We supply overhead-line hardware to rural utilities. Their crews now carry a separate tool to switch loaded transformers, so they ask for a load-break, drop-out fuse cutout with a polymer insulator.

1. Volume is 20,000 a year. Works cost should be 95 euros or less, without the fuse link.
2. Rating: 27 kV, 50 Hz, 100 A continuous and 125 kV impulse. It clears faults up to 8 kA asymmetrical, and a worker can open 50 A of load with a plain hook stick.
3. Creepage from either live end to the earthed mount is at least 540 mm (20 mm per kV).
4. After the fuse has blown, the holder falls by its own weight and hangs at least 120° from closed, so that it can be seen from the ground.
5. It bolts to the utilities' NEMA type B crossarm brackets with one M12 or half-inch bolt. The top leans out by 20°.
6. It takes button-head links to IEEE C37.42 up to 100 A: 19 mm head, 12.7 mm bore, flexible tail.
7. Each end takes one copper or aluminium conductor, 4 to 14.6 mm across, without loose adapters.
8. Opening takes no more than 250 N at the hook stick. The stick's prong needs 25 mm clear. The holder lifts out for re-fusing, but cannot jump out while closed.
9. Mass is at most 7 kg; it is carried up the pole.
10. It ships assembled and closed in our carton, 620 x 500 x 150 mm inside.
11. It stands outdoors in sun, rain and salt air, with no service except new links.

We have presses, plastics and rubber moulding, machining, and an assembly hall. Foundries, forges, extruders, spring makers, composite makers, platers and galvanisers supply us, and we buy standard fasteners.

---

**What the line asks of the metal**

1. *Load cases.* There are four: 100 A for years, a hook pull (I size for 200 N; ring, pins and tang have still to be checked at the 250 N allowed), recoil when a fault blows gas out of the tube, and the holder's fall onto its stop. For the steady current I allow 3.5 A/mm², so each strap or contact needs at least 29 mm².

**One insulator, held in its middle**

2. *Layout.* A single upright insulator carries a live arm at each end and the earthed tang at its middle. Two insulators on a steel back would need the same creepage, plus the back and a fourth crimped joint. The tang is bent 20°, which gives the lean.

3. *Core.* The contact's thrust acts 182 mm from the rod and bows the frame open, so stiffness sets the rod. At 22 mm diameter, with the 292 mm between the end sockets all taken as free, it opens 182² x 292 / (40,000 x 11,500) = 0.021 mm/N. A 16 mm rod would be 3.6 times as soft and lose most of the contact force. The rod is pultruded glass-epoxy, crimped into cast steel fittings ductile enough for it.

4. *Skin.* Silicone is moulded over rod and fittings in one piece, so no joint leads water to the core. Fourteen sheds, 110 mm across at 22 mm pitch, put seven on each side of the tang. They give about 580 mm of surface; the sleeve on the stem brings this just over 600 mm.

**Falling open without help**

5. *Toggle.* A rigid holder would need a latch at the top, released from the far end of the tube. I put the release at the bottom, where the link's tail comes out. The holder stands on a toggle pin 37 mm above the hinge pivot and 3.5 mm in front of the thrust line, so contact force itself tries to fold it. An ejector held up by the tail blocks this. When the link melts, the ejector flips 65° and pulls the tail out, and the toggle folds. The pin sinks from 37 mm above the pivot to about 4 mm below it. The cap sits only 2 mm deep in its socket, so it drops free.

6. *Hinge.* The trunnion's 12 mm pivots lie in open 12.6 mm pockets. Cams under fixed lips hold them down against recoil; by layout they are captive to about 55° of swing and lift out from about 65°. Two anvils stop the fall at 185°. The hinge is investment cast in aluminium bronze. Milled from solid, it would start as a 97 x 77 x 64 mm block of 3.6 kg, which the cost aim rules out.

**Breaking 50 A by hand**

7. *Where the arc goes.* Bare main contacts would draw the arc at the worker's speed. A separate switch in series needs its own insulator: about 0.95 litres of silicone and a rod, 1.7 kg, which takes 6.0 kg past the limit. So a sprung blade on the holder parts last, inside a chute. The catch of the arc contacts keeps its tip until about 17° of swing, then its spring whips it away.

8. *One chute, on one side.* It reaches 75 mm from the tube's plane. A second one opposite would leave no room in the carton's 150 mm. The slot is 5 mm wide for a 3 mm blade, so the arc is squeezed between acetal walls, which give off cooling gas.

**Keeping 100 A cool**

9. *Upper contact.* Half-hard copper, 26 x 2 mm, carries 100 A at 2.3 A/mm² beside its slot. Copper makes a poor spring, so a stainless coil, pressed from 40.5 to 26.5 mm, gives 99 N as drawn. I estimate 66 N once the insulator has bowed by 1.4 mm.

10. *Lower contact.* Current need not cross the pivots. Two beryllium copper leaves, 31.5 mm² together, press on the cams at 3.2 A/mm². They are bolted straight against the lower terminal.

11. *Terminals.* Straps of 28 x 4 mm tinned copper carry clamps with two grooves. With the faces touching, the grooves leave 3.6 and 8.6 mm, so 4 and 9 mm conductors are still gripped.

12. *Fuse tube.* Wound glass-epoxy, 25 mm outside, surrounds a polyester-fibre liner with the 12.7 mm bore. Cement and spring pins hold bronze ferrules on it. A solid cap shuts the top, so the gas leaves downwards.

**How 20,000 a year are made**

- Flat metal (straps, hood, guide, bracket, contacts, ejector, blade): stamped from one thickness each and, except for the blade, bent, with holes clear of the bends.
- Fittings, hinge, trunnion, ferrules, spacer, clamps: investment cast, with shapes that let the wax dies open. Only holes, threads and seats are cut.
- Housing: silicone injected over the inserts; the mould parts in the plane of the arms.
- Chute shells: injection moulded with 1.5° draft and no slides.
- Cap: turned from brass bar and silvered.
- Rod and tube: sawn to length.
- Springs, standard fasteners and the fuse link: bought.
- For cost, one end fitting and one clamp serve both ends.

**Order of assembly**

1. Crimp the three fittings on the rod, arms in line, and mould the housing.
2. Rivet the leaves into the hinge; bolt hinge and lower terminal to the lower arm.
3. Cement and pin the ferrules to the tube. Add trunnion with ejector, blade spring, spacer, blade and shoulder screw, then link and cap; clamp the tail.
4. Hang the holder in the hinge and close it.
5. Rivet hood, top contact and upper terminal together with the spring inside. Bolt them and the guide to the upper arm, lined up by the closed holder.
6. Fit the conductor clamps.
7. Rivet the chute together round its bracket and bolt it to the upper terminal.

**Check against the brief**

1. Cost: not costed. Shared fittings and clamps, pressed parts and castings with little machining serve it. Suppliers' prices and our own hours must be summed against the 95 euros before release.
2. Rating: straps and contacts meet 3.5 A/mm². Temperature rise, impulse, 8 kA and the 50 A break are to be tested.
3. Creepage: met, just over 600 mm at the upper end, which is the worse one.
4. Drop-out: the swing is free to 185°; I expect the holder to rest near 150°. To be tested.
5. Mount: met, 14 mm hole and 20°.
6. Links: head and bore met, 19 and 12.7 mm; the head lies under an M22 cap. Only a 40 A link with a 4 mm tail is drawn. The ejector's notch is 5 mm wide; it must be checked against the thickest 100 A tail, and widened if that doesn't seat. Thicker tails are then to be tested.
7. Conductors: met, 4 to 14.6 mm.
8. Hook stick: ring 33 mm and lifting eye 26 mm clear, met. Pull is estimated at 80 to 200 N, depending on friction; to be tested, with the hold against recoil.
9. Mass: met by calculation, 6.0 kg.
10. Carton: met, 549 x 453 x 130 mm.
11. Weather: silicone, zinc, tin, bronze and stainless suit it; the chute's acetal is a UV-stabilised grade; ageing is to be tested.

**Weak spots**

- The insulator's bow takes a third of the contact spring's force. With tolerances I expect 52 to 80 N, so the temperature rise must be proved at 52 N.
- The holder can wander about 3.6 mm sideways at the cap; the socket catches 4.2 mm.
- The ejector spring rests at about 1,000 MPa for years. Its relaxation has to be worked out with the spring maker.
- On drop-out the blade's tip clears its contacts by only about 8 mm; a tolerance sum has to show that it can't hang up there.
- There is no padlock. For safe working the holder is lifted out.

design.py (build123d, millimetres) builds the pieces and their assembly, and ends with product, the parts list, where each made piece names the folder of its shop programs. Its other words: bodies: what moves as one, the first standing still; joins: how the copies of a body hold; joints: a tree, each at 0 in the pose drawn; after: joints that move first; holds_by: the pair that keeps a setting, or hand, or load; stops: copies that meet at the end of a range; followers: pushed along until they touch; springs: their two ends; cables: drawn only; order: each copy with the way it comes from, and how far; show: about six seconds of the product at work; stands: false if it is held, hung or bolted down; mounted: what a wall, door or bench holds; bends: pressed aside as the other moves; in_place: wound, tied or threaded where it sits; limbs: a latch, tab or flap that bends as part of its piece; yearly: how many are made in a year; spec: the ratings, loads, sizes and flows of such a product; turn: leaves its place by turning; tools: tool points with their payload. Part 1 of 2:

FILE: design.py
"""Load-break drop-out fuse cutout with a polymer insulator: 27 kV, 100 A, 50 A load break."""
from math import asin, atan2, cos, degrees, hypot, radians, sin, tan

from build123d import *


# Outlines are (x, z) or (x, z, corner radius); paths are the middle lines of bent strips.

# Insulator, about the middle of its axis
TRUNK_D, COLLAR_D = 34, 42
SHED_D, SHED_RIM, SHED_RISE, SHED_FIRST, SHED_PITCH, SHEDS_A_SIDE = 110, 3, 9, 32, 22, 7
ROD_D, ROD_END, SOCKET_D, SOCKET_DEPTH, SLEEVE_D, SLEEVE_L = 22, 176, 28.5, 30, 32, 48
CRIMP_PLAY, CRIMP_SWELL = 0.6, 0.4  # bores and outsides of the fittings before crimping
ARM_Z, ARM_T, ARM_W, ARM_L, BOLT_X = 178, 10, 26, 95, 73
ARM_FACE = ARM_Z + ARM_T
ARM_ROOT_T, ARM_ROOT_L, SEAL_L, SEAL_T = 9, 36, 2, 1.5
COVER = 6.5  # silicone over live metal at 27 kV, so the sleeves on the arms are thicker
HOUSING_END = ROD_END + ARM_ROOT_T + COVER
STEM_D, STEM_L, STEM_COVER_D, STEM_COVER_L = 18, 75, 27, 42
TANG_ROOT, TANG_ANGLE, TANG_L, TANG_W, TANG_T = (-70, 0, 1), 20, 50, 32, 10
TANG_HOLE = 14  # for the M12 bolt of a NEMA type B crossarm bracket
BOLT_HOLE, NECK_HOLE = 9, 9  # round and square, for M8 carriage bolts to DIN 603, whose neck may be 8.58
ARM_BOLT, CLAMP_BOLT = (40, 22), (50, 45)  # length and thread: the clamp's nut can follow the thinnest conductor
ZINC = 0.2  # added to close holes that are galvanised

# Upper contact and terminals, about their arm bolts
TUBE_X = 182
REACH = TUBE_X - BOLT_X
SEAT_D, SEAT_H, CROWN_D, CROWN_H = 17, 2, 12.6, 4  # embossed socket and spring seats; the socket catches a cap that comes 4.2 aside
SEAT_X = REACH - (SEAT_D - CROWN_D) / 2 + 0.1  # the cap leans on the socket's front wall, and can run on until the ferrule meets the guide
CONTACT_T, CONTACT_W, CONTACT_R, CONTACT_DROP, CONTACT_TIP_R = 2, 26, 5, 31.5, 6
CONTACT_PATH = [(-14, 0), (38, 0), (80, -CONTACT_DROP), (REACH + 13, -CONTACT_DROP), (REACH + 24, 5.5 - CONTACT_DROP)]  # root and lead-in
SAG_X, SAG_GAP, SAG_RIVET_D, SAG_HOLE, SAG_SLOT = 88, 2, 4, 4.5, 6.6  # a loose rivet holds the open contact up; closed, the contact follows the cap as the insulator bows
SAG = degrees(SAG_GAP / (SAG_X + SAG_RIVET_D - CONTACT_PATH[1][0]))
SPRING_WIRE, SPRING_D, SPRING_FREE = 2.5, 26.5, 40.5
HOOD_T, HOOD_W, HOOD_H, HOOD_REAR, HOOD_FRONT, HOOD_CHAMFER = 3, 48, 24, -20, 126, 10
WINDOW_X, WINDOW_L, WINDOW_W = 30, 20, CONTACT_W + 1  # the contact comes up through the hood and lies against the terminal
WINDOW = [(WINDOW_X + along * WINDOW_L, side * WINDOW_W / 2, 0.5) for along, side in ((0, -1), (1, -1), (1, 1), (0, 1))]
SPRING_L = CONTACT_DROP - CONTACT_T - HOOD_T
HOOD_SECTION = [(side * (HOOD_W - HOOD_T) / 2, down * (HOOD_T / 2 - HOOD_H)) for side, down in ((-1, 1), (-1, 0), (1, 0), (1, 1))]
HEAD_RIVET_X, HEAD_RIVET_D, HEAD_RIVET_HOLE = 20, 6, 6.2
KEYWAY_W, KEYWAY_DEPTH = 11.2, 4.2  # in the arm: the rivet's head keeps the hood from turning
GUIDE_T, GUIDE_W, GUIDE_R = 4, 26, 10
GUIDE_PATH = [(-13, 0), (24, 0), (69, -13), (69, -65)]
STRAP_T, STRAP_W = 4, 28
UPPER_PATH, UPPER_R, UPPER_CLAMP_Z = [(40, 0), (-32, 0), (-32, 69)], 12, 52.5
LOWER_PATH, LOWER_R, LOWER_CLAMP_Z = [(11.5, 0), (-22, 0), (-22, -51.5), (-4, -51.5)], 4, -29.5
SHELF_REAR, SHELF_END, SHELF_R = 5, -51, 3
SHELF_BOLTS, SHELF_HOLE = [(13.5, -37), (32.5, -37)], 5.3
CLAMP_H, CLAMP_W, CLAMP_SEAT_T, KEEPER_T, KEEPER_SIDE = 24, 42, 9.5, 12.5, 6
ROCKER_R, ROCKER_H = 14, 2  # the keeper's round back: the nut bears on the bolt's axis however it tilts
GROOVES = [(-9, 4.5, 1.8), (12, 7.5, 4.3)]  # place, radius and depth, for a conductor of 4 to 9 or of 9 to 14.6 (6 AWG to 250 kcmil)
CLAMP_LUG, LUG_NOTCH, KEEPER_SLOT = (4, 6, 8.5), 10.5, 15  # the lugs keep the grooves in line, with play for the keeper to rock onto its heel

# Arc chute, about the middle of its rear edge; heights are from the blade's middle plane
CHUTE_X, CHUTE_OFFSET, CHUTE_Z = 113, 50, 248
CHUTE_OUTLINE = [(0, 35, 4), (0, -40, 4), (92, -99, 30), (150, -116, 12), (168, -92, 20), (199, -87, 12), (231, -3, 30), (93, 35, 20)]
CHUTE_MOUTH = [(96, -80), (70, -130), (250, -130), (250, 30), (190, 30), (175, -10)]  # where the slot is open
WALL, SLOT, RIB_H, RIB_W, RIM_W, DRAFT = 2.5, 2.5, 3, 2, 2.2, 1.5
RIB_PITCH, RIB_SETS = 30, [(-46.5, 61.5, 5), (14, -53.5, 4)]  # angle, offset of the middle, count
CREASE, CREASE_ANGLE, FLARE, RIB_FLARE = (191, 5), -15, 25, 20
POCKET_FROM, POCKET_TO, POCKET_W, POCKET_H = 16, 89, 32, 13
EARS, EAR_R, EAR_T = [(66, 42, 0), (168, 22, -16), (35, -69, 147), (78, -97, 147)], 5.5, 4  # place and direction
CHUTE_RIVETS, STRIP_RIVETS = [(9.5, 24.5), (9.5, -24.5)], [(10.5, 5), (10.5, -5)]
CHUTE_HOLE, SMALL_HOLE, CHUTE_GRIP = 5.2, 3.2, 9
BRACKET_T, BRACKET_REAR, BRACKET_FRONT, BRACKET_FOOT = 3, -33, -1, 24
BRACKET_BASE = ARM_FACE + CONTACT_T + HOOD_T + STRAP_T + BRACKET_T / 2 - CHUTE_Z
BRACKET_PATH = [(BRACKET_BASE + 12, 0), (BRACKET_BASE, 0), (BRACKET_BASE, -BRACKET_FOOT)]
BRACKET_HOLES = [(BOLT_X + x - CHUTE_X, BRACKET_BASE, -y - CHUTE_OFFSET) for x, y in SHELF_BOLTS]
TONGUE_L, TONGUE_W = 18, 65  # between the shells
BRACKET_HEAD = [(BRACKET_FRONT, -TONGUE_W / 2), (TONGUE_L, -TONGUE_W / 2, 2), (TONGUE_L, TONGUE_W / 2, 2), (BRACKET_FRONT, TONGUE_W / 2), (-3, 34), (BRACKET_REAR, 34, 20)]
STRIP_T, STRIP_W, STRIP_R, STRIP_GAP = 0.8, 20, 1.6, 4.4  # the blade lies loose between the strips
STRIP_PATH = [(4, BRACKET_T / 2), (20, BRACKET_T / 2), (26, STRIP_GAP / 2), (73, STRIP_GAP / 2), (75.2, 0), (79, 0), (85, 3.2)]  # catch and lead-in
ARC_SPRING_X, ARC_SPRING_WIRE, ARC_SPRING_D, ARC_SPRING_FREE = 67, 0.8, 7, 10.5
ARC_SPRING_L = POCKET_H - WALL - STRIP_GAP / 2 - STRIP_T

# Hinge, trunnion and ejector, about the pivot
PIVOT_X, PIVOT_Z, PIVOT_D, POCKET_D = 146, -223, 12, 12.6
HINGE_W, CHEEK_T, HINGE_BASE_T, FLANGE_T, HINGE_TOP, HINGE_REAR = 74, 8, 8, 6, 39, -84
HINGE_SEAT = -ARM_FACE - PIVOT_Z
HINGE_UNDER, FLANGE_Z = HINGE_SEAT - HINGE_BASE_T, HINGE_TOP - FLANGE_T
HORN_FROM, HORN_TOP, HORN_LEAD = 24, 42, 4.5  # the horns thin out on the inside, to lead the trunnion in
CHEEK = [(HINGE_REAR, HINGE_UNDER), (-61, HINGE_UNDER), (-5, -23, 10), (13, -16, 3), (12, 25), (10.5, HORN_TOP, 1.5), (7, HORN_TOP, 1.5), (6.5, 17, 4), (0.5, 10, 2),
         (5.1, 3.6), (-4.2, -4.6), (-12.5, 3, 6), (-18, HINGE_TOP, 5), (-70, HINGE_TOP), (HINGE_REAR, HINGE_SEAT + 1)]  # the slot widens from its pocket
HINGE_TAPER = [(HINGE_REAR, -10), (-58, -HINGE_W / 2)]
CHEEK_RIB = ((-48.5, 27.5), (-3, -13))
HUB_R, CAM_R, CAM_FROM, CAM_TO, CAM_CHAMFER, LOBE_R = 8, 21, 75, 152, 2, 10  # each cam is a sector that ends in a round contact lobe
CAM_FACE = HINGE_W / 2 - CHEEK_T - 0.5
LIP_R, LIP_REAR, LIP_LOW, LIP_W = CAM_R + 0.5, -22, 11, 7  # the cams run under these lips, which take the recoil
SWING, ANVIL_TOP, ANVIL_REAR, ANVIL_W = 185, -10.5, -17, 10  # half a turn on, the cams' flats meet anvils in the cheeks
LEAF_T, LEAF_W, LEAF_R, LEAF_GAP, BACKUP_T = 1.5, 10.5, 4, 36, 0.8  # the ferrule passes between them as the holder is lifted out
LEAF_Y = (LEAF_GAP + LEAF_W) / 2
LEAF_SLOPE, LEAF_TIP, LEAF_FREE = 38, 4, 7  # they follow the lobes until well after the arc is out, and drive the freed toggle
LEAF_CROTCH, LEAF_HEEL, LEAF_RIVET_X, RIVET_SINK = -59, -68, -62, 5
TOGGLE, LUG_R, LUG_W, WEB_W, BODY_W, FOLD = (7, 37), 8, 14, 10, 26, 90
CLEVIS_W, CLEVIS_GAP, CLEVIS_FLOOR, CLEVIS_Z = 24, LUG_W + 0.6, 9.5, 10
TOGGLE_D, TOGGLE_HOLE, CLEVIS_HOLE, TOGGLE_GRIP = 6, 6.1, 6.03, CLEVIS_W + 0.4
EYE, EYE_D, EYE_BORE = (-19, 30), 38, 26
STOP_X, STOP_TOP, CATCH = 10, 27, 4  # toggle stop and latch
FORK_W, FORK_ROOF, FORK_TOP = 19, 8.5, 20
STUD_SEAT, STUD_ANGLE, STUD_L, STUD_IN, TAIL_D = (-39, 0, 3), 205, 30, 10, 4
STUD_TAP, STUD_DRILL, TAIL_LOOP_R = 12, 15, 6.1
EJECTOR_T, EJECTOR_W, EJECTOR_TONGUE, EJECTOR_Z, EJECTOR_HEEL, PIN_D, PIN_L = 1.5, 18, 10.5, -8.5, -13, 6, 70
EJECTOR_PATH, EJECTOR_R, EJECTOR_HOLE = [(EJECTOR_HEEL, EJECTOR_Z), (29, EJECTOR_Z), (37, -4)], 6, 6.2
EJECTOR_SECTION = [(side * (EJECTOR_W - EJECTOR_T) / 2, z) for side, z in ((-1, 20), (-1, EJECTOR_Z), (1, EJECTOR_Z), (1, 20))]
NOTCH = [(0, -2.5), (-3, 0, 2), (0, 2.5)]  # for the link's tail
HEEL = (-EJECTOR_HEEL, -EJECTOR_Z - EJECTOR_T / 2)
FLIP = degrees(atan2(HEEL[1], HEEL[0]) + asin(FORK_ROOF / hypot(*HEEL)))  # until the heel meets the fork's roof
FLIP_WIRE, FLIP_COIL_R, FLIP_PITCH, FLIP_TURNS, FLIP_LEG, FLIP_DIP = 1.6, 6.4, 1.7, 7, 17, 2
FLIP_FREE = 100  # degrees of wind-up with the link in place
ARBOR_D, ARBOR_L = 10, 14  # keeps the coil centred on the pin
FLIP_SWEEP = 360 * FLIP_TURNS + 90 - FLIP_DIP
FLIP_TOE = (HEEL[1] - (FLIP_COIL_R + FLIP_WIRE / 2) * cos(radians(FLIP_DIP))) / sin(radians(FLIP_DIP))

# Fuse holder
TUBE_D, TUBE_BOTTOM, TUBE_L = 25, -214, 344
LINER_D, BORE = 17, 12.7  # 100 A bore
FERRULE_D, FERRULE_BORE, LOWER_Z, LOWER_H, UPPER_Z, UPPER_H = 32, 25.3, -209, 47, 98, 39
CROSS_PIN_D, CROSS_PIN_L, CROSS_PIN_X, LOWER_PIN_Z, UPPER_PIN_Z = 3, 20, 13, 23, 21
TUBE_NOTCHES = [(x, z - TUBE_BOTTOM) for x, z in [(-CROSS_PIN_X, LOWER_Z + LOWER_PIN_Z), (CROSS_PIN_X, LOWER_Z + LOWER_PIN_Z), (CROSS_PIN_X, UPPER_Z + UPPER_PIN_Z)]]
FINGER_X, FINGER_TOP = STOP_X + CATCH + 0.2, LOWER_Z - PIVOT_Z
FERRULE_TOGGLE = (PIVOT_X + TOGGLE[0] - TUBE_X, TOGGLE[1] - FINGER_TOP)
SOCKET_H, EAR_W = TUBE_BOTTOM + TUBE_L - UPPER_Z, 8
EJECTOR_SIDE = [(FINGER_X + 4, FINGER_TOP, 0.8), (FINGER_X, FINGER_TOP, 0.8), (FINGER_X, 6.5, 1), (-6.5, 6.5, 6)]
THREAD_D, THREAD_PITCH, RELIEF, NECK_H, NECK_RELIEF_D = 22, 1.5, 3, 15, 19.8
BUTTON_D, BUTTON_T, SHEATH_D, SHEATH_L = 19, 2, 8, 130  # button-head link to IEEE C37.42
NECK_UNDER, CAP_OVER = 0.04, 0.05  # on the threads' diameters: 6g, and 6H after silvering
CAP_D, CAP_H, CAP_RELIEF_D = 28, 21, 22.4
CAP_Z = ARM_FACE + HOOD_T - CONTACT_DROP + SEAT_H - CAP_H
NECK_TOP = UPPER_Z + UPPER_H + NECK_H
CAP_DEPTH = NECK_TOP + BUTTON_T - CAP_Z
RING_X, RING_R, RING_WIRE = 53, 19.5, 6
BUMPER_X, BUMPER_TOP, BUMPER_R = -34.5, 34, 5  # the ferrule's ear meets the guide when the holder is slammed shut
OVERRUN = degrees((REACH + BUMPER_X - GUIDE_PATH[-1][0] - GUIDE_T / 2) / (UPPER_Z + BUMPER_TOP - BUMPER_R - PIVOT_Z))
FOLD_PAD = TOGGLE[1] - FERRULE_TOGGLE[0] - FERRULE_D / 2  # the folded ferrule lies on this flat of the lifting eye

# Blade, about its pivot; heights are from the tube's middle plane
BLADE_PIVOT, BLADE_ANGLE, BLADE_W, BLADE_T, BLADE_TURN = (-21, 12), 16, 21, 3, 55
BLADE_BACK = CHUTE_OFFSET - BLADE_T / 2
SHOULDER_D, SHOULDER_L, BLADE_HOLE = 6, 40, 6.15
WAVE_H = 2  # the wave spring presses the blade onto the spacer: it keeps the blade square and its current off the pivot
SCREW_SEAT = BLADE_BACK + BLADE_T + WAVE_H - SHOULDER_L
SPACER_FLOOR, SPACER_HOLE = 2, 5.1  # the screw's shoulder bears on this floor and clamps the spacer to the ferrule's boss
SPACER_FOOT = SCREW_SEAT - SPACER_FLOOR
KEY_FLOOR = SPACER_FOOT - 0.6
SPACER_D, SPACER_KEY, SPACER_FLANGE_D, SPACER_FLANGE_T, BOSS_D, BOSS_H = 20, 14, 28, 5, 25, 19  # behind the blade
SNAP_WIRE, SNAP_COIL_R, SNAP_PITCH, SNAP_TURNS, SNAP_HEIGHT = 2.5, 12, 3, 6, 21.5
SNAP_FREE, SNAP_HOLE, WIRE_BEND = 60, 2.8, 2  # degrees of wind-up, anchor hole, bend radius in wires
SNAP_START, SNAP_RISE, SNAP_PEG, SNAP_LEG, SNAP_CROSS, SNAP_HOOK = 158, 38, 28, 13, 16, 12
SNAP_SWEEP = 360 * SNAP_TURNS + 270 + BLADE_ANGLE + SNAP_RISE - SNAP_START
SNAP_ARM = ((BLADE_W + SNAP_WIRE) / 2 + SNAP_COIL_R * cos(radians(SNAP_RISE))) / sin(radians(SNAP_RISE))

ON = (Align.CENTER, Align.CENTER, Align.MIN)
UNDER = (Align.CENTER, Align.CENTER, Align.MAX)
SIDE = Rot(90, 0, 0)  # turns a piece's z toward the viewer


def turned(x, y, angle):
    a = radians(angle)
    return x * cos(a) - y * sin(a), x * sin(a) + y * cos(a)


BLADE_OUTLINE = [(*turned(81, BLADE_W / 2, BLADE_ANGLE), 30), (*turned(-BLADE_W / 2, BLADE_W / 2, BLADE_ANGLE), 10),
                 (*turned(-BLADE_W / 2, -BLADE_W / 2, BLADE_ANGLE), 10), (*turned(100, -BLADE_W / 2, BLADE_ANGLE), 50),
                 (87, 85, 40), (17, 123, 4), (17, 161, 2), (-16, 157, 4), (-16, 138, 4), (4, 112, 12), (68, 74, 20)]  # the wide tip makes before the cap does
LOBE = turned(CAM_R - LOBE_R, 0, CAM_TO)
SNAP_ANCHOR = Vector(BLADE_PIVOT) + Vector(turned(SNAP_COIL_R, -SNAP_LEG, SNAP_START))
TANG = Pos(TANG_ROOT) * Rot(0, -TANG_ANGLE, 0)
STUD = Pos(STUD_SEAT) * Rot(0, STUD_ANGLE, 0)


def outline(corners):
    """A polygon with rounded corners."""
    face = Face(Wire.make_polygon([corner[:2] for corner in corners]))
    for x, y, radius in (corner for corner in corners if len(corner) == 3):
        face = face.fillet_2d(radius, [face.vertices().sort_by_distance((x, y, 0))[0]])
    return face


def bent_strip(path, thickness, radius, width):
    """A strip along a path in XZ, with this inner radius at its bends."""
    with BuildPart() as strip:
        with BuildSketch(Plane.XZ):
            with BuildLine():
                FilletPolyline(path, radius=radius + thickness / 2)
            trace(line_width=thickness)
        extrude(amount=width / 2, both=True)
    return strip.part


def torsion_spring(wire, radius, pitch, start, angle, first_leg, last_leg):
    """A right-hand coil about z. A leg is a list of (outward, onward, up) points from its end of the coil."""
    height = pitch * angle / 360
    with BuildPart() as spring:
        with BuildLine() as path:
            add(Edge.make_helix(pitch, height, radius).rotate(Axis.Z, start))
            for leg, at, z in ((first_leg, start, 0), (last_leg, start + angle, height)):
                points = [(*turned(radius + out, on, at), z + up) for out, on, up in [(0, 0, 0), *leg]]
                FilletPolyline(points, radius=WIRE_BEND * wire) if len(leg) > 1 else Line(points)
        with BuildSketch(path.wire() ^ 0):
            Circle(wire / 2)
        sweep(path=path.wire())
    return spring.part


# Insulator

def make_core_rod():
    with BuildPart() as rod:
        Cylinder(ROD_D / 2, 2 * ROD_END)
    return rod.part


def make_end_fitting(play=0, swell=0):
    under, face, bare = ARM_Z - ROD_END, ARM_FACE - ROD_END, ARM_ROOT_L + SEAL_L
    with BuildPart() as fitting:
        with BuildSketch(Plane.XZ):
            add(outline([(0, 0), (ARM_ROOT_L, 0), (bare, under), (ARM_L, under), (ARM_L, face), (bare, face), (ARM_ROOT_L, ARM_ROOT_T), (0, ARM_ROOT_T)]))
        extrude(amount=ARM_W / 2, both=True)
        fillet(fitting.edges().filter_by(Axis.Z).group_by(Axis.X)[-1], 4)
        with Locations((0, 0, ARM_ROOT_T)):
            Cylinder((SOCKET_D + swell) / 2, ARM_ROOT_T + SOCKET_DEPTH, align=UNDER)
        fillet(fitting.edges().group_by(Axis.Z)[0], 2.5)
        Cylinder((ROD_D + play) / 2, SOCKET_DEPTH, align=UNDER, mode=Mode.SUBTRACT)
        with Locations((BOLT_X, 0)):
            Hole(BOLT_HOLE / 2)
        with BuildSketch(Plane.XY.offset(face)):
            SlotCenterPoint((ARM_L, 0), (BOLT_X + HEAD_RIVET_X, 0), KEYWAY_W)
        extrude(amount=-KEYWAY_DEPTH, mode=Mode.SUBTRACT)
    return fitting.part


def make_centre_fitting(play=0, swell=0):
    with BuildPart() as fitting:
        Cylinder((SLEEVE_D + swell) / 2, SLEEVE_L)
        fillet(fitting.edges().filter_by(GeomType.CIRCLE), 3)
        with BuildSketch(Plane.YZ):
            Circle(STEM_D / 2)
        extrude(amount=-STEM_L)
        fillet(fitting.edges(Select.NEW), 2)
        fillet(fitting.edges().sort_by(Axis.X)[0], 2)
        with BuildSketch(Plane(TANG)):
            add(outline([(0, -TANG_W / 2, 4), (0, TANG_W / 2, 4), (-TANG_L, TANG_W / 2, 12), (-TANG_L, -TANG_W / 2, 12)]))
            with Locations((TANG_W / 2 - TANG_L, 0)):
                Circle(TANG_HOLE / 2, mode=Mode.SUBTRACT)
        extrude(amount=TANG_T / 2, both=True)
        Hole((ROD_D + play) / 2)
    return fitting.part


END_PLACES = [Pos(0, 0, ROD_END), Pos(0, 0, -ROD_END) * Rot(180, 0, 0)]


def make_housing():
    levels = sorted(side * (SHED_FIRST + k * SHED_PITCH) for side in (-1, 1) for k in range(SHEDS_A_SIDE))
    half = [COLLAR_D / 2] * 2 + [TRUNK_D / 2] * (SHEDS_A_SIDE - 2)
    trunk = [*half, COLLAR_D / 2, *reversed(half)]  # thicker over the fittings
    profile = [(0, -HOUSING_END), (COLLAR_D / 2 - 1, -HOUSING_END), (COLLAR_D / 2, 1 - HOUSING_END)]
    for z, below, above in zip(levels, trunk, trunk[1:]):
        profile += [(below, z - SHED_RIM / 2 - 0.5, 1.5), (SHED_D / 2, z - SHED_RIM / 2, 1.4), (SHED_D / 2, z + SHED_RIM / 2, 1.4), (above, z + SHED_RISE, 5)]
    with BuildPart() as housing:
        for length, height, cover in ((ARM_ROOT_L + SEAL_L, ARM_FACE - ROD_END, SEAL_T), (ARM_ROOT_L, ARM_ROOT_T, COVER)):
            with BuildSketch(Plane.YZ), GridLocations(0, 2 * ROD_END + height, 1, 2):
                RectangleRounded(ARM_W + 2 * cover, height + 2 * cover, cover / 2)
            extrude(amount=length)
        with BuildSketch(Plane.YZ):
            Circle(STEM_COVER_D / 2)
        extrude(amount=-STEM_COVER_L)
        fillet(housing.edges().sort_by(Axis.X)[0], 2)
        with BuildSketch(Plane.YZ):
            add(outline([*profile, (COLLAR_D / 2, HOUSING_END - 1), (COLLAR_D / 2 - 1, HOUSING_END), (0, HOUSING_END)]))
        revolve(axis=Axis.Z)
        for insert in (make_core_rod(), make_centre_fitting(), *[place * make_end_fitting() for place in END_PLACES]):
            add(insert, mode=Mode.SUBTRACT)
    return housing.part


# Upper contact and terminals

def emboss(thickness):
    """Raises a round seat from sheet whose middle plane is the current place."""
    for level, mode in ((thickness / 2, Mode.ADD), (-thickness / 2, Mode.SUBTRACT)):
        with Locations((0, 0, level)):
            Cone(SEAT_D / 2 + SEAT_H, SEAT_D / 2, SEAT_H, align=ON, mode=mode)


def make_hood():
    with BuildPart() as hood:
        with Locations(Pos((HOOD_REAR + HOOD_FRONT) / 2, 0) * Rot(0, 0, 90)):
            add(bent_strip(HOOD_SECTION, HOOD_T, HOOD_T, HOOD_FRONT - HOOD_REAR))
        chamfer(hood.edges().filter_by(Axis.Y).group_by(Axis.Z)[0].group_by(Axis.X)[0], HOOD_CHAMFER)
        with Locations(Pos(SEAT_X, 0) * Rot(180, 0, 0)):
            emboss(HOOD_T)
        with BuildSketch():
            Rectangle(NECK_HOLE + ZINC, NECK_HOLE + ZINC)
            add(outline(WINDOW))
        extrude(amount=HOOD_T / 2, both=True, mode=Mode.SUBTRACT)
        with Locations((SAG_X, 0)):
            Hole(SAG_HOLE / 2)
        with Locations((HEAD_RIVET_X, 0)):
            Hole((HEAD_RIVET_HOLE + ZINC) / 2)
    return hood.part


def make_top_contact():
    with BuildPart() as contact:
        add(bent_strip(CONTACT_PATH, CONTACT_T, CONTACT_R, CONTACT_W))
        fillet(contact.faces().sort_by(Axis.X)[-1].edges().sort_by(SortBy.LENGTH)[:2], CONTACT_TIP_R)
        with Locations((SEAT_X, 0, -CONTACT_DROP)):
            emboss(CONTACT_T)
        with BuildSketch(Plane.XY.offset(-CONTACT_DROP)), Locations((SAG_X, 0)):
            SlotOverall(SAG_SLOT, SAG_HOLE)
        extrude(amount=CONTACT_T, both=True, mode=Mode.SUBTRACT)
        Box(NECK_HOLE, NECK_HOLE, CONTACT_T, mode=Mode.SUBTRACT)
        with Locations((HEAD_RIVET_X, 0)):
            Hole(HEAD_RIVET_HOLE / 2)
    return contact.part


def make_coil_spring(outer, wire, length):
    with BuildPart() as spring:
        Cylinder(outer / 2, length, align=ON)
        Hole(outer / 2 - wire)
    return spring.part


def make_guide():
    with BuildPart() as guide:
        add(bent_strip(GUIDE_PATH, GUIDE_T, GUIDE_R, GUIDE_W))
        Hole(BOLT_HOLE / 2)
    return guide.part


def make_upper_strap():
    front, upright = UPPER_PATH[0][0], UPPER_PATH[1][0]
    with BuildPart() as strap:
        add(bent_strip(UPPER_PATH, STRAP_T, UPPER_R, STRAP_W))
        with BuildSketch():  # the shelf carries and feeds the chute
            add(outline([(SHELF_REAR, 0), (SHELF_REAR, SHELF_END, SHELF_R), (front, SHELF_END, SHELF_R), (front, 0)]))
        extrude(amount=STRAP_T / 2, both=True)
        with Locations(Pos(), Pos(upright, 0, UPPER_CLAMP_Z) * Rot(0, 90, 0)):
            Box(NECK_HOLE, NECK_HOLE, STRAP_T, mode=Mode.SUBTRACT)
        with Locations((HEAD_RIVET_X, 0)):
            Hole(HEAD_RIVET_HOLE / 2)
        with Locations(*SHELF_BOLTS):
            Hole(SHELF_HOLE / 2)
    return strap.part


def make_lower_strap():
    with BuildPart() as strap:
        add(bent_strip(LOWER_PATH, STRAP_T, LOWER_R, STRAP_W))
        with Locations(Pos(), Pos(LOWER_PATH[1][0], 0, LOWER_CLAMP_Z) * Rot(0, 90, 0)):
            Box(NECK_HOLE, NECK_HOLE, STRAP_T, mode=Mode.SUBTRACT)
    return strap.part


def cut_grooves(face, outward):
    for y, radius, depth in GROOVES:
        with Locations((0, y, face + outward * (radius - depth))):
            Cylinder(radius, CLAMP_H, rotation=(0, 90, 0), mode=Mode.SUBTRACT)


def make_clamp_seat():
    with BuildPart() as seat:
        Box(CLAMP_H, CLAMP_W, CLAMP_SEAT_T, align=ON)
        fillet(seat.edges().filter_by(Axis.Z), 2)
        cut_grooves(CLAMP_SEAT_T, 1)
        with GridLocations(CLAMP_H - CLAMP_LUG[0], 0, 2, 1):
            Box(CLAMP_LUG[0] + 0.8, LUG_NOTCH, CLAMP_SEAT_T, align=ON, mode=Mode.SUBTRACT)
        Box(NECK_HOLE, NECK_HOLE, CLAMP_SEAT_T, align=ON, mode=Mode.SUBTRACT)
    return seat.part


def make_clamp_keeper():
    with BuildPart() as keeper:
        Box(CLAMP_H, CLAMP_W, KEEPER_SIDE, align=ON)
        fillet(keeper.edges().filter_by(Axis.Z), 2)
        for z, height, width in ((KEEPER_SIDE, CLAMP_H, CLAMP_W), (KEEPER_T - ROCKER_H, 21, 34)):
            with BuildSketch(Plane.XY.offset(z)):
                RectangleRounded(height, width, 2)
        loft(ruled=True)
        with BuildSketch(Plane.YZ), Locations((0, KEEPER_T)):
            Circle(ROCKER_R, align=(Align.CENTER, Align.MAX))
            Rectangle(CLAMP_W, ROCKER_H, align=(Align.CENTER, Align.MAX), mode=Mode.INTERSECT)
        extrude(amount=10, both=True)
        cut_grooves(0, -1)
        with GridLocations(CLAMP_H - CLAMP_LUG[0], 0, 2, 1):
            Box(*CLAMP_LUG, align=UNDER)
        with BuildSketch():
            SlotOverall(KEEPER_SLOT, BOLT_HOLE, rotation=90)
        extrude(amount=KEEPER_T, mode=Mode.SUBTRACT)
    return keeper.part


# Arc chute

def make_chute_bracket():
    knee = BRACKET_PATH[0][0]
    with BuildPart() as bracket:
        with Locations(Pos((BRACKET_REAR + BRACKET_FRONT) / 2, 0) * Rot(0, 0, 90)):
            add(bent_strip(BRACKET_PATH, BRACKET_T, BRACKET_T, BRACKET_FRONT - BRACKET_REAR))
        with BuildSketch():
            add(outline([(BRACKET_REAR, knee), (BRACKET_FRONT, knee), *BRACKET_HEAD]))
            with Locations(*CHUTE_RIVETS):
                Circle((CHUTE_HOLE + ZINC) / 2, mode=Mode.SUBTRACT)
            with Locations(*STRIP_RIVETS):
                Circle((SMALL_HOLE + ZINC) / 2, mode=Mode.SUBTRACT)
        extrude(amount=BRACKET_T / 2, both=True)
        with Locations(*[Pos(hole) * SIDE for hole in BRACKET_HOLES]):
            Hole((SHELF_HOLE + ZINC) / 2)
    return bracket.part


def below_flare(height, angle=FLARE):
    """All that lies under a level which rises beyond the crease of the chute's mouth."""
    plane = Plane(Pos(*CREASE) * Rot(0, 0, CREASE_ANGLE) * SIDE)
    with BuildPart() as below:
        with BuildSketch(plane):
            add(outline([(-250, 0), (60, 0), (60, height + 60 * tan(radians(angle))), (0, height), (-250, height)]))
        extrude(amount=200, both=True)
    return below.part


def rear_step(level):
    """The wedge by which a face of the wall steps in to lie on the bracket."""
    low = level - SLOT + BRACKET_T / 2
    with BuildPart() as step:
        with BuildSketch(Plane.XZ):
            add(outline([(0, low), (TONGUE_L, low), (TONGUE_L + 6, level), (0, level)]))
        extrude(amount=80, both=True)
    return step.part


def chute_envelope():
    with BuildPart() as envelope:
        extrude(outline(CHUTE_OUTLINE), amount=30, taper=DRAFT)
    return envelope.part


def chute_room():
    """The hollow of one shell: half the slot, the bracket's seat and the pocket of the arc contact."""
    with BuildPart() as room:
        with BuildSketch():
            offset(outline(CHUTE_OUTLINE), -WALL)
            add(outline(CHUTE_MOUTH))
        extrude(amount=30)
        add(below_flare(SLOT), mode=Mode.INTERSECT)
        add(rear_step(SLOT), mode=Mode.SUBTRACT)
        Box(TONGUE_L, TONGUE_W + 0.6, BRACKET_T / 2, align=ON)
        for start, height in ((0, SLOT + WALL + RIB_H), (POCKET_FROM, POCKET_H)):
            with BuildSketch(), Locations(((start + POCKET_TO) / 2, 0)):
                RectangleRounded(POCKET_TO - start - 2 * WALL, POCKET_W - 2 * WALL, 1)
            extrude(amount=height - WALL, taper=DRAFT)
        with Locations((ARC_SPRING_X, 0, POCKET_H - WALL)):  # peg for the spring
            Cone(2.3, 2.6, 2, align=UNDER, mode=Mode.SUBTRACT)
        add(chute_envelope(), mode=Mode.INTERSECT)
    return room.part


def make_front_shell():
    face = SLOT + WALL
    with BuildPart() as panel:  # the sunk field inside the rim
        with BuildSketch():
            offset(outline(CHUTE_OUTLINE), -RIM_W)
        extrude(amount=30)
        add(below_flare(face) - rear_step(face), mode=Mode.SUBTRACT)
        Box(2 * POCKET_FROM, 200, CHUTE_GRIP, mode=Mode.SUBTRACT)  # leaves the flange for the rivets
    with BuildPart() as ribs:
        for angle, middle, count in RIB_SETS:
            with BuildSketch(), Locations(Rot(0, 0, angle) * Pos(0, middle)), GridLocations(0, RIB_PITCH, 1, count):
                Rectangle(600, RIB_W)
            extrude(amount=30, taper=DRAFT)
        with BuildSketch(), Locations((POCKET_FROM, 0)):  # along the flange's edge
            Rectangle(RIB_W, 200)
        extrude(amount=face + 1, taper=DRAFT)
        add(below_flare(face + RIB_H - 0.5, RIB_FLARE), mode=Mode.INTERSECT)
    with BuildPart() as shell:
        add(chute_envelope())
        add(below_flare(face + RIB_H), mode=Mode.INTERSECT)
        add(panel.part - ribs.part, mode=Mode.SUBTRACT)
        for start, height in ((1, face + RIB_H), (POCKET_FROM, POCKET_H)):
            with BuildSketch(), Locations(((start + POCKET_TO) / 2, 0)):
                RectangleRounded(POCKET_TO - start, POCKET_W, 1.5)
            extrude(amount=height, taper=DRAFT)
        for x, y, angle in EARS:
            with BuildSketch(), Locations(Pos(x, y) * Rot(0, 0, angle)):
                add(outline([(-13.5, -8.5), (13.5, -8.5), (0, 9, EAR_R)]))
            extrude(amount=EAR_T, taper=DRAFT)
        add(chute_room(), mode=Mode.SUBTRACT)
        with Locations(*[ear[:2] for ear in EARS]):
            Hole(SMALL_HOLE / 2)
        with Locations(*CHUTE_RIVETS):
            Hole(CHUTE_HOLE / 2)
    return shell.part


def make_back_shell():
    return make_front_shell().mirror(Plane.XY)


def make_arc_contact():
    with BuildPart() as contact:
        add(bent_strip(STRIP_PATH, STRIP_T, STRIP_R, STRIP_W))
        with Locations(*STRIP_RIVETS):
            Hole(SMALL_HOLE / 2)
    return contact.part


# Hinge

def horn_lead():
    """The funnel between the two horns."""
    inside = HINGE_W / 2 - CHEEK_T
    with BuildPart() as lead:
        with BuildSketch(Plane.YZ):
            add(outline([(-inside, HORN_FROM), (inside, HORN_FROM), (inside + HORN_LEAD, HORN_TOP), (-inside - HORN_LEAD, HORN_TOP)]))
        extrude(amount=40)
    return lead.part


def make_hinge():
    half, inside, base_front = HINGE_W / 2, HINGE_W / 2 - CHEEK_T, ARM_L - PIVOT_X
    with BuildPart() as hinge:
        with BuildSketch(Plane.XZ):
            add(outline(CHEEK))
            Circle(POCKET_D / 2, mode=Mode.SUBTRACT)
        extrude(amount=half)
        fillet(hinge.faces().sort_by(Axis.Y)[0].edges(), 1)
        with BuildSketch():
            add(outline([*HINGE_TAPER, (HINGE_REAR, -half)]))
        extrude(amount=HINGE_TOP, mode=Mode.SUBTRACT)
        with BuildSketch(Plane.XZ):  # room for the trunnion
            add(outline([(-61, HINGE_UNDER), (-61, -30), (20, -30), (20, 50), (-10, 50), (-10, FLANGE_Z), (base_front, FLANGE_Z, 2), (base_front, HINGE_UNDER, 2)]))
        extrude(amount=inside, mode=Mode.SUBTRACT)
        with BuildSketch(Plane.XZ):  # channel for the insulator's arm
            add(outline([(HINGE_REAR, HINGE_SEAT), (base_front, HINGE_SEAT), (base_front, 0), (0, 0), (0, 50), (HINGE_REAR, 50)]))
        extrude(amount=ARM_W / 2 + 0.5, mode=Mode.SUBTRACT)
        with BuildSketch(Plane.XZ.offset(half)):
            SlotCenterPoint((Vector(CHEEK_RIB[0]) + Vector(CHEEK_RIB[1])) / 2, CHEEK_RIB[0], 3.5)
        extrude(amount=1.5, taper=25)
        with BuildSketch(Plane.XZ.offset(inside)):  # anvil: its slant sends the blow into the bottom of the pocket
            add(outline([(0, 0), (ANVIL_REAR, 0), (ANVIL_REAR, -30), turned(30, 0, CAM_FROM - SWING)]))
            Rectangle(60, -2 * ANVIL_TOP, mode=Mode.SUBTRACT)
            add(outline(CHEEK), mode=Mode.INTERSECT)
        extrude(amount=-ANVIL_W)
        with BuildSketch(Plane.XZ.offset(inside)):  # lip over the cam
            add(outline([(LIP_REAR, LIP_LOW), (-10, LIP_LOW), (-10, FLANGE_Z), (LIP_REAR, FLANGE_Z)]))
            Circle(LIP_R, mode=Mode.SUBTRACT)
            add(outline(CHEEK), mode=Mode.INTERSECT)
        extrude(amount=-LIP_W)
        add(horn_lead(), mode=Mode.SUBTRACT)
        with Locations((LEAF_RIVET_X, -LEAF_Y, HINGE_TOP)):
            CounterBoreHole(SMALL_HOLE / 2, 3.75, RIVET_SINK)
        mirror(about=Plane.XZ)
        with Locations((BOLT_X - PIVOT_X, 0, HINGE_UNDER)):
            Box(BOLT_HOLE, BOLT_HOLE, HINGE_BASE_T, align=ON, mode=Mode.SUBTRACT)
    return hinge.part


def leaf_path(heel, inset):
    """Under the hinge's base, then down a slope that touches the lobe."""
    x, z, _ = Vector(LOBE) + Vector(turned(LEAF_TIP, -LOBE_R - inset, -LEAF_SLOPE))
    level = HINGE_UNDER - inset
    return [(heel, level), (x - (level - z) / tan(radians(LEAF_SLOPE)), level), (x, z)]


def fork_outline(tip):
    """The hinge contact from above: its root lies between hinge and terminal, so that no current crosses the casting."""
    edge = [(*HINGE_TAPER[0], 2), (LEAF_HEEL + 1, -LEAF_Y - LEAF_W / 2, 2), (tip, -LEAF_Y - LEAF_W / 2), (tip, -LEAF_GAP / 2), (LEAF_CROTCH, -LEAF_GAP / 2, 2)]
    return [*edge, *[(x, -y, *radius) for x, y, *radius in reversed(edge)]]


def make_hinge_contact():
    with BuildPart() as contact:
        add(bent_strip(leaf_path(HINGE_REAR, LEAF_T / 2), LEAF_T, LEAF_R, HINGE_W))
        with BuildSketch():
            add(outline(fork_outline(0)))
        extrude(amount=HINGE_TOP, both=True, mode=Mode.INTERSECT)
        with Locations((BOLT_X - PIVOT_X, 0, HINGE_UNDER)):
            Box(NECK_HOLE, NECK_HOLE, LEAF_T, align=UNDER, mode=Mode.SUBTRACT)
        with Locations((LEAF_RIVET_X, 0, HINGE_UNDER)), GridLocations(0, 2 * LEAF_Y, 1, 2):
            Hole(SMALL_HOLE / 2)
    return contact.part


def make_backup_leaf():
    with BuildPart() as leaf:
        add(bent_strip(leaf_path(LEAF_HEEL, LEAF_T + BACKUP_T / 2), BACKUP_T, LEAF_R - BACKUP_T, LEAF_W))
        with Locations((LEAF_RIVET_X, 0, HINGE_UNDER)):
            Hole(SMALL_HOLE / 2)
    return leaf.part


# Fuse holder

SPRING_WALL = -FLIP_COIL_R - FLIP_WIRE / 2  # the ejector spring's leg bears on it
FORK = [(-CAM_R, -40), (18, -40), (18, FORK_TOP), (SPRING_WALL, FORK_TOP), (SPRING_WALL, FORK_ROOF), (-CAM_R, FORK_ROOF)]


def trunnion_casting():
    with BuildPart() as cams:
        with BuildSketch(Plane.XZ):
            with BuildLine():
                rim = CenterArc((0, 0), CAM_R, CAM_FROM, CAM_TO - CAM_FROM)
                lobe = CenterArc(LOBE, LOBE_R, CAM_TO, 130)
                Polyline(lobe @ 1, turned(-3, 0, CAM_FROM), rim @ 0)
            make_face()
        extrude(amount=CAM_FACE, both=True)
        chamfer(cams.faces().filter_by(Axis.Y).edges(), CAM_CHAMFER)
    with BuildPart() as trunnion:
        with BuildSketch(Plane.XZ):  # web with lifting eye and fold stop
            add(outline([(-30, 3), (-23, FORK_ROOF), (0, FORK_ROOF), (TOGGLE[0], STOP_TOP), (TOGGLE[0], 44), (-2, 44), (-6, FOLD_PAD, 2), (-21, FOLD_PAD, 12), (-29, 45), (-33, 18)]))
            with Locations(EYE):
                Circle(EYE_D / 2)
        extrude(amount=WEB_W / 2, both=True)
        with Locations(SIDE * Pos(*TOGGLE)):
            Cylinder(LUG_R, LUG_W)
        with BuildSketch(Plane.XZ):
            add(outline([(-16, 4.5), (HUB_R - 1, 0), (STOP_X, 16), (STOP_X, STOP_TOP, 1), (-8, STOP_TOP), (-16, 20)]))
            Circle(HUB_R)
        extrude(amount=BODY_W / 2, both=True)
        with Locations(STUD):
            Cone(7, 10, 20, align=UNDER)
        with Locations(SIDE * Pos(*EYE)):
            Hole(EYE_BORE / 2)
        add(cams.part)
        Cylinder(PIVOT_D / 2, HINGE_W, rotation=(90, 0, 0))
        with BuildSketch(Plane.XZ):
            add(outline(FORK))
        extrude(amount=FORK_W / 2, both=True, mode=Mode.SUBTRACT)
        fillet(trunnion.edges().filter_by(GeomType.CIRCLE).filter_by(lambda edge: abs(edge.radius - PIVOT_D / 2) < 0.01), 0.5)
    return trunnion.part


def make_trunnion():
    with BuildPart() as trunnion:
        add(trunnion_casting())
        for centre, d in ((TOGGLE, TOGGLE_HOLE), ((0, 0), PIN_D)):
            with Locations(SIDE * Pos(*centre)):
                Hole(d / 2)
        with Locations(STUD):
            CounterBoreHole(3.4, 4, STUD_TAP, STUD_DRILL)  # M8
    return trunnion.part


def make_ejector():
    rear, front = EJECTOR_SIDE[-1][0], EJECTOR_SIDE[0][0]
    with BuildPart() as ejector:
        with Locations(Rot(0, 0, 90)):
            add(bent_strip(EJECTOR_SECTION, EJECTOR_T, EJECTOR_T, 60))
        with BuildSketch(Plane.XZ):  # sides with the latch fingers
            add(outline([(rear, -20), (front, -20), *EJECTOR_SIDE]))
            Circle(EJECTOR_HOLE / 2, mode=Mode.SUBTRACT)
        extrude(amount=EJECTOR_W, both=True, mode=Mode.INTERSECT)
        add(bent_strip(EJECTOR_PATH, EJECTOR_T, EJECTOR_R, EJECTOR_TONGUE))
        (x0, z0), (x1, z1) = EJECTOR_PATH[1:]
        with BuildSketch(Plane((x1, 0, z1), x_dir=(x1 - x0, 0, z1 - z0), z_dir=(z0 - z1, 0, x1 - x0))):
            add(outline(NOTCH))
        extrude(amount=EJECTOR_T, both=True, mode=Mode.SUBTRACT)
    return ejector.part


def make_ejector_spring():
    return torsion_spring(FLIP_WIRE, FLIP_COIL_R, FLIP_PITCH, 180, FLIP_SWEEP, [(0, -FLIP_LEG, 0)], [(0, FLIP_TOE, 0)])


def lower_ferrule_casting():
    (x, z), axis = TOGGLE, TUBE_X - PIVOT_X
    about_pivot = Plane.XZ.shift_origin((-axis, 0, -FINGER_TOP))
    with BuildPart() as ferrule:
        Cylinder(FERRULE_D / 2, LOWER_H, align=ON)
        fillet(ferrule.edges().sort_by(Axis.Z)[-1], 1)
        with BuildSketch(about_pivot):  # clevis, toggle stop and catch
            add(outline([(STOP_X, z), (STOP_X, FINGER_TOP - CATCH, 1), (STOP_X + CATCH, FINGER_TOP - CATCH), (STOP_X + CATCH, FINGER_TOP),
                         (axis, FINGER_TOP), (axis, z + LUG_R), (x, z + LUG_R)]))
            with Locations(TOGGLE):
                Circle(LUG_R)
        extrude(amount=CLEVIS_W / 2, both=True)
        with BuildSketch(Plane.XZ), Locations((FERRULE_TOGGLE[0] + CLEVIS_FLOOR, CLEVIS_Z)):
            Rectangle(30, 30, align=(Align.MAX, Align.MIN))
        extrude(amount=CLEVIS_GAP / 2, both=True, mode=Mode.SUBTRACT)
        with Locations(SIDE * Pos(CROSS_PIN_X + 1, LOWER_PIN_Z)):
            Cylinder(4, CROSS_PIN_L)
        Hole(FERRULE_BORE / 2)
    return ferrule.part


def make_lower_ferrule():
    with BuildPart() as ferrule:
        add(lower_ferrule_casting())
        with Locations(SIDE * Pos(*FERRULE_TOGGLE)):
            Hole(CLEVIS_HOLE / 2)
        with Locations(SIDE * Pos(0, LOWER_PIN_Z)), GridLocations(2 * CROSS_PIN_X, 0, 2, 1):
            Hole(CROSS_PIN_D / 2)
    return ferrule.part


def make_fuse_tube():
    with BuildPart() as tube:
        Cylinder(TUBE_D / 2, TUBE_L, align=ON)
        Hole(LINER_D / 2)
        with Locations(*[SIDE * Pos(x, z) for x, z in TUBE_NOTCHES]):
            Hole(CROSS_PIN_D / 2)
    return tube.part


def make_liner():
    with BuildPart() as liner:
        Cylinder(LINER_D / 2 - 0.15, TUBE_L, align=ON)
        Hole(BORE / 2)
    return liner.part


def upper_ferrule_casting():
    top, root, crest = UPPER_H + NECK_H, NECK_RELIEF_D / 2, THREAD_D / 2
    with BuildPart() as ferrule:
        with BuildSketch(Plane.XZ):
            add(outline([(0, 0), (FERRULE_D / 2, 0), (FERRULE_D / 2, UPPER_H, 2), (root, UPPER_H), (root, UPPER_H + RELIEF),
                         (crest, UPPER_H + RELIEF), (crest, top - 1), (crest - 1, top), (0, top)]))
        revolve(axis=Axis.Z)
        with BuildSketch(Plane.XZ):  # web of the pull ring
            add(outline([(10, 1), (31, 1, 8), (35, -6), (46, 18), (15, UPPER_H - 2), (10, UPPER_H - 2)]))
            with Locations((RING_X, 0)):
                Circle(RING_R, mode=Mode.SUBTRACT)
        extrude(amount=2, both=True)
        with Locations(SIDE * Pos(RING_X, 0)):
            Torus(RING_R, RING_WIRE / 2)
        with BuildSketch(Plane.XZ):  # ear that anchors the blade spring
            add(outline([(-10, 1), (-10, BUMPER_TOP), (BUMPER_X, BUMPER_TOP, BUMPER_R), (BUMPER_X, 7, BUMPER_R)]))
        extrude(amount=EAR_W / 2, both=True)
        with Locations(SIDE * Pos(*BLADE_PIVOT)):
            Cylinder(BOSS_D / 2, BOSS_H, align=ON)
            with Locations((0, 0, KEY_FLOOR)):  # keys the spacer
                Box(SPACER_KEY + 0.5, SPACER_KEY + 0.5, BOSS_H, align=ON, mode=Mode.SUBTRACT)
        with Locations(SIDE * Pos(CROSS_PIN_X + 1, UPPER_PIN_Z)):
            Cylinder(4, CROSS_PIN_L)
        Cylinder(FERRULE_BORE / 2, SOCKET_H, align=ON, mode=Mode.SUBTRACT)
        Hole(BORE / 2)
    return ferrule.part


def make_upper_ferrule():
    with BuildPart() as ferrule:
        add(upper_ferrule_casting())
        for centre, d in ((BLADE_PIVOT, 5), (SNAP_ANCHOR, SNAP_HOLE), ((CROSS_PIN_X, UPPER_PIN_Z), CROSS_PIN_D)):
            with Locations(SIDE * Pos(*centre)):
                Hole(d / 2)
    return ferrule.part


def make_cap():
    shoulder, r = CAP_H - CROWN_H, CAP_D / 2
    with BuildPart() as cap:
        with BuildSketch(Plane.XZ):
            add(outline([(THREAD_D / 2, 0), (r - 1, 0), (r, 1), (r, shoulder - 1), (r - 1, shoulder), (CROWN_D / 2 + CROWN_H, shoulder), (CROWN_D / 2, CAP_H), (0, CAP_H),
                         (0, CAP_DEPTH), (CAP_RELIEF_D / 2, CAP_DEPTH), (CAP_RELIEF_D / 2, CAP_DEPTH - RELIEF), (THREAD_D / 2, CAP_DEPTH - RELIEF)]))
        revolve(axis=Axis.Z)
    return cap.part


def make_blade():
    with BuildPart() as blade:
        with BuildSketch():
            add(outline(BLADE_OUTLINE))
            Circle(BLADE_HOLE / 2, mode=Mode.SUBTRACT)
        extrude(amount=BLADE_T)
    return blade.part


def make_blade_spacer():
    edge = -BLADE_W / 2
    along_blade = Plane(Pos(0, 0, BLADE_BACK) * Rot(0, 0, BLADE_ANGLE))
    with BuildPart() as spacer:
        with Locations((0, 0, SPACER_FOOT)):
            Box(SPACER_KEY, SPACER_KEY, BOSS_H, align=ON)
        with BuildSketch(along_blade):
            Circle(SPACER_D / 2)
        extrude(amount=BOSS_H - BLADE_BACK)
        with BuildSketch(along_blade):
            Circle(SPACER_FLANGE_D / 2)
            add(outline([(0, 0), (-5, -13), (19, -23, 2), (19, 0)]))
        extrude(amount=-SPACER_FLANGE_T)
        fillet(spacer.edges().filter_by(GeomType.CIRCLE).filter_by(lambda edge: abs(edge.radius - SPACER_D / 2) < 0.01).sort_by(Axis.Z)[-1], 1)
        with BuildSketch(along_blade):  # the blade's stop
            add(outline([(7, edge), (7, -18), (19, -23, 2), (19, edge)]))
        extrude(amount=BLADE_T)
        with Locations((0, 0, BLADE_BACK)):
            CounterBoreHole(SPACER_HOLE / 2, BLADE_HOLE / 2, BLADE_BACK - SCREW_SEAT)
    return spacer.part


def make_blade_spring():
    out, on = turned(SNAP_HOOK, 0, -SNAP_RISE)
    return torsion_spring(SNAP_WIRE, SNAP_COIL_R, SNAP_PITCH, SNAP_START, SNAP_SWEEP, [(0, -SNAP_LEG, 0), (0, -SNAP_LEG, -SNAP_PEG)],
                          [(0, SNAP_ARM, 0), (0, SNAP_ARM, SNAP_CROSS), (out, SNAP_ARM + on, SNAP_CROSS)])


# Bought parts

def make_fuse_link():
    with BuildPart() as link:
        Cylinder(BUTTON_D / 2, BUTTON_T, align=ON)
        Cylinder(SHEATH_D / 2, SHEATH_L, align=UNDER)
    return link.part


def make_link_tail():
    with BuildPart() as tail:  # its end, clamped round the stud
        with BuildSketch(Plane.YZ), Locations((-TAIL_LOOP_R, TAIL_D / 2)):
            Circle(TAIL_D / 2)
        revolve(axis=Axis.Z, revolution_arc=260)
    return tail.part


def dome(d, height):
    radius = (d ** 2 / 4 + height ** 2) / (2 * height)
    with BuildPart() as head:
        with Locations((0, 0, height - radius)):
            Sphere(radius)
        split(bisect_by=Plane.XY)
    return head.part


def hexagon(flats, height):
    with BuildPart() as head:
        Cylinder(flats * 0.58, height, align=ON)
        chamfer(head.edges().filter_by(GeomType.CIRCLE), flats * 0.07)
        with BuildSketch():
            RegularPolygon(flats / 2, 6, major_radius=False)
        extrude(amount=height, mode=Mode.INTERSECT)
    return head.part


def make_carriage_bolt(length, threaded):
    with BuildPart() as bolt:
        add(dome(20, 4.5))
        Box(8, 8, 5, align=UNDER)
        with Locations((0, 0, -5)):
            Cylinder(3.6, length - 5, align=UNDER)
        with Locations((0, 0, -length)):
            Cylinder(4, threaded, align=ON)
        chamfer(bolt.edges().sort_by(Axis.Z)[0], 0.7)
    return bolt.part


def make_shelf_bolt():
    with BuildPart() as bolt:
        add(hexagon(8, 3.5))
        Cylinder(2.5, 16, align=UNDER)
    return bolt.part


def make_shoulder_screw():
    with BuildPart() as screw:
        Cylinder(5, 4.5, align=ON)
        chamfer(screw.edges().sort_by(Axis.Z)[-1], 0.5)
        Cylinder(SHOULDER_D / 2, SHOULDER_L, align=UNDER)
        Cylinder(2.5, SHOULDER_L + 9.5, align=UNDER)
        with BuildSketch(Plane.XY.offset(4.5)):
            RegularPolygon(1.5, 6, major_radius=False)
        extrude(amount=-2.5, mode=Mode.SUBTRACT)
    return screw.part


def make_nut(d, flats, height):
    with BuildPart() as nut:
        add(hexagon(flats, height))
        Hole(d / 2)
    return nut.part


def make_washer(bore, outer, thickness):
    with BuildPart() as washer:
        Cylinder(outer / 2, thickness, align=ON)
        Hole(bore / 2)
    return washer.part

def make_lock_washer(bore, outer, thickness):
    with BuildPart() as washer:
        add(make_washer(bore, outer, thickness))
        with Locations(Pos(outer / 2, 0, thickness / 2) * Rot(30, 0, 0)):
            Box(outer / 2, thickness / 4, 4 * thickness, mode=Mode.SUBTRACT)
    return washer.part


def make_rivet(d, grip):
    with BuildPart() as rivet:
        Cylinder(d / 2, grip, align=UNDER)
        with Locations(Pos(), Pos(0, 0, -grip) * Rot(180, 0, 0)):
            add(dome(1.75 * d, 0.6 * d))
    return rivet.part


def make_tubular_rivet(d, grip):
    """Only its hollow tip is rolled over, so the shank doesn't swell: a joint stays free, and plastic isn't crushed."""
    with BuildPart() as rivet:
        add(dome(1.8 * d, 0.3 * d))
        Cylinder(d / 2, grip, align=UNDER)
        with Locations((0, 0, -grip)):
            Cylinder(0.75 * d, d / 4, align=UNDER)
            fillet(rivet.edges().sort_by(Axis.Z)[0], d / 6)
            Cylinder(0.35 * d, d / 2, mode=Mode.SUBTRACT)
    return rivet.part


def make_pin(d, length, align):
    with BuildPart() as pin:
        Cylinder(d / 2, length, align=align)
        chamfer(pin.edges().filter_by(GeomType.CIRCLE), d / 10)
    return pin.part


def make_spring_pin(d, length):
    with BuildPart() as pin:
        add(make_pin(d + 0.04, length, Align.CENTER))
        Hole(0.3 * d)
        with Locations((0, -d / 2)):
            Box(0.12 * d, d, length, mode=Mode.SUBTRACT)
    return pin.part


# Places in the product

AT_MOUNT = Pos(0, 0, ARM_FACE + HINGE_BASE_T + LEAF_T + STRAP_T - LOWER_PATH[-1][1])
AT_HOOD = AT_MOUNT * Pos(BOLT_X, 0, ARM_FACE + HOOD_T / 2)
AT_CONTACT = AT_HOOD * Pos(0, 0, (HOOD_T + CONTACT_T) / 2)
AT_UPPER = AT_CONTACT * Pos(0, 0, (CONTACT_T + STRAP_T) / 2)
AT_GUIDE = AT_MOUNT * Pos(BOLT_X, 0, ARM_Z - GUIDE_T / 2)
AT_LOWER = AT_MOUNT * Pos(BOLT_X, 0, -ARM_FACE - HINGE_BASE_T - LEAF_T - STRAP_T / 2)
AT_SPRING = AT_CONTACT * Pos(SEAT_X, 0, CONTACT_T / 2 - CONTACT_DROP)
AT_CLAMPS = [place * Pos(path[1][0] - STRAP_T / 2, 0, z) * Rot(0, -90, 0) for place, path, z in ((AT_UPPER, UPPER_PATH, UPPER_CLAMP_Z), (AT_LOWER, LOWER_PATH, LOWER_CLAMP_Z))]
AT_WASHERS = [AT_GUIDE * Pos(0, 0, -GUIDE_T / 2) * Rot(180, 0, 0), AT_MOUNT * Pos(BOLT_X, 0, -ARM_Z), *[place * Pos(0, 0, CLAMP_SEAT_T + KEEPER_T) for place in AT_CLAMPS]]
UNDER_SHELF = [AT_UPPER * Pos(x, y, -STRAP_T / 2) * Rot(180, 0, 0) for x, y in SHELF_BOLTS]
AT_CHUTE = AT_MOUNT * Pos(CHUTE_X, -CHUTE_OFFSET, CHUTE_Z) * SIDE
CHUTE_SIDES = [AT_CHUTE, AT_CHUTE * Rot(180, 0, 0)]
AT_PIVOT = AT_MOUNT * Pos(PIVOT_X, 0, PIVOT_Z)
AT_LEAVES = [AT_PIVOT * Pos(0, y, 0) for y in (-LEAF_Y, LEAF_Y)]
AT_TOGGLE = AT_PIVOT * SIDE * Pos(*TOGGLE)
AT_STUD = AT_PIVOT * STUD
AT_TUBE = AT_MOUNT * Pos(TUBE_X, 0, 0)
AT_BLADE = AT_TUBE * Pos(0, 0, UPPER_Z) * SIDE * Pos(*BLADE_PIVOT)
FLIP_HALF = FLIP_PITCH * FLIP_SWEEP / 720
HEAD_GRIP, LEAF_GRIP = STRAP_T + HOOD_T + CONTACT_T, HINGE_TOP - RIVET_SINK - HINGE_UNDER + LEAF_T + BACKUP_T
SAG_GRIP, STRIP_GRIP = CONTACT_DROP + SAG_GAP, BRACKET_T + 2 * STRIP_T

if __name__ == "__main__":
    assembly = Compound(children=[
        AT_MOUNT * make_core_rod(),  # Core rod-1
        AT_MOUNT * make_centre_fitting(),  # Centre fitting-1
        *[AT_MOUNT * place * make_end_fitting() for place in END_PLACES],  # End fitting
        AT_MOUNT * make_housing(),  # Housing-1
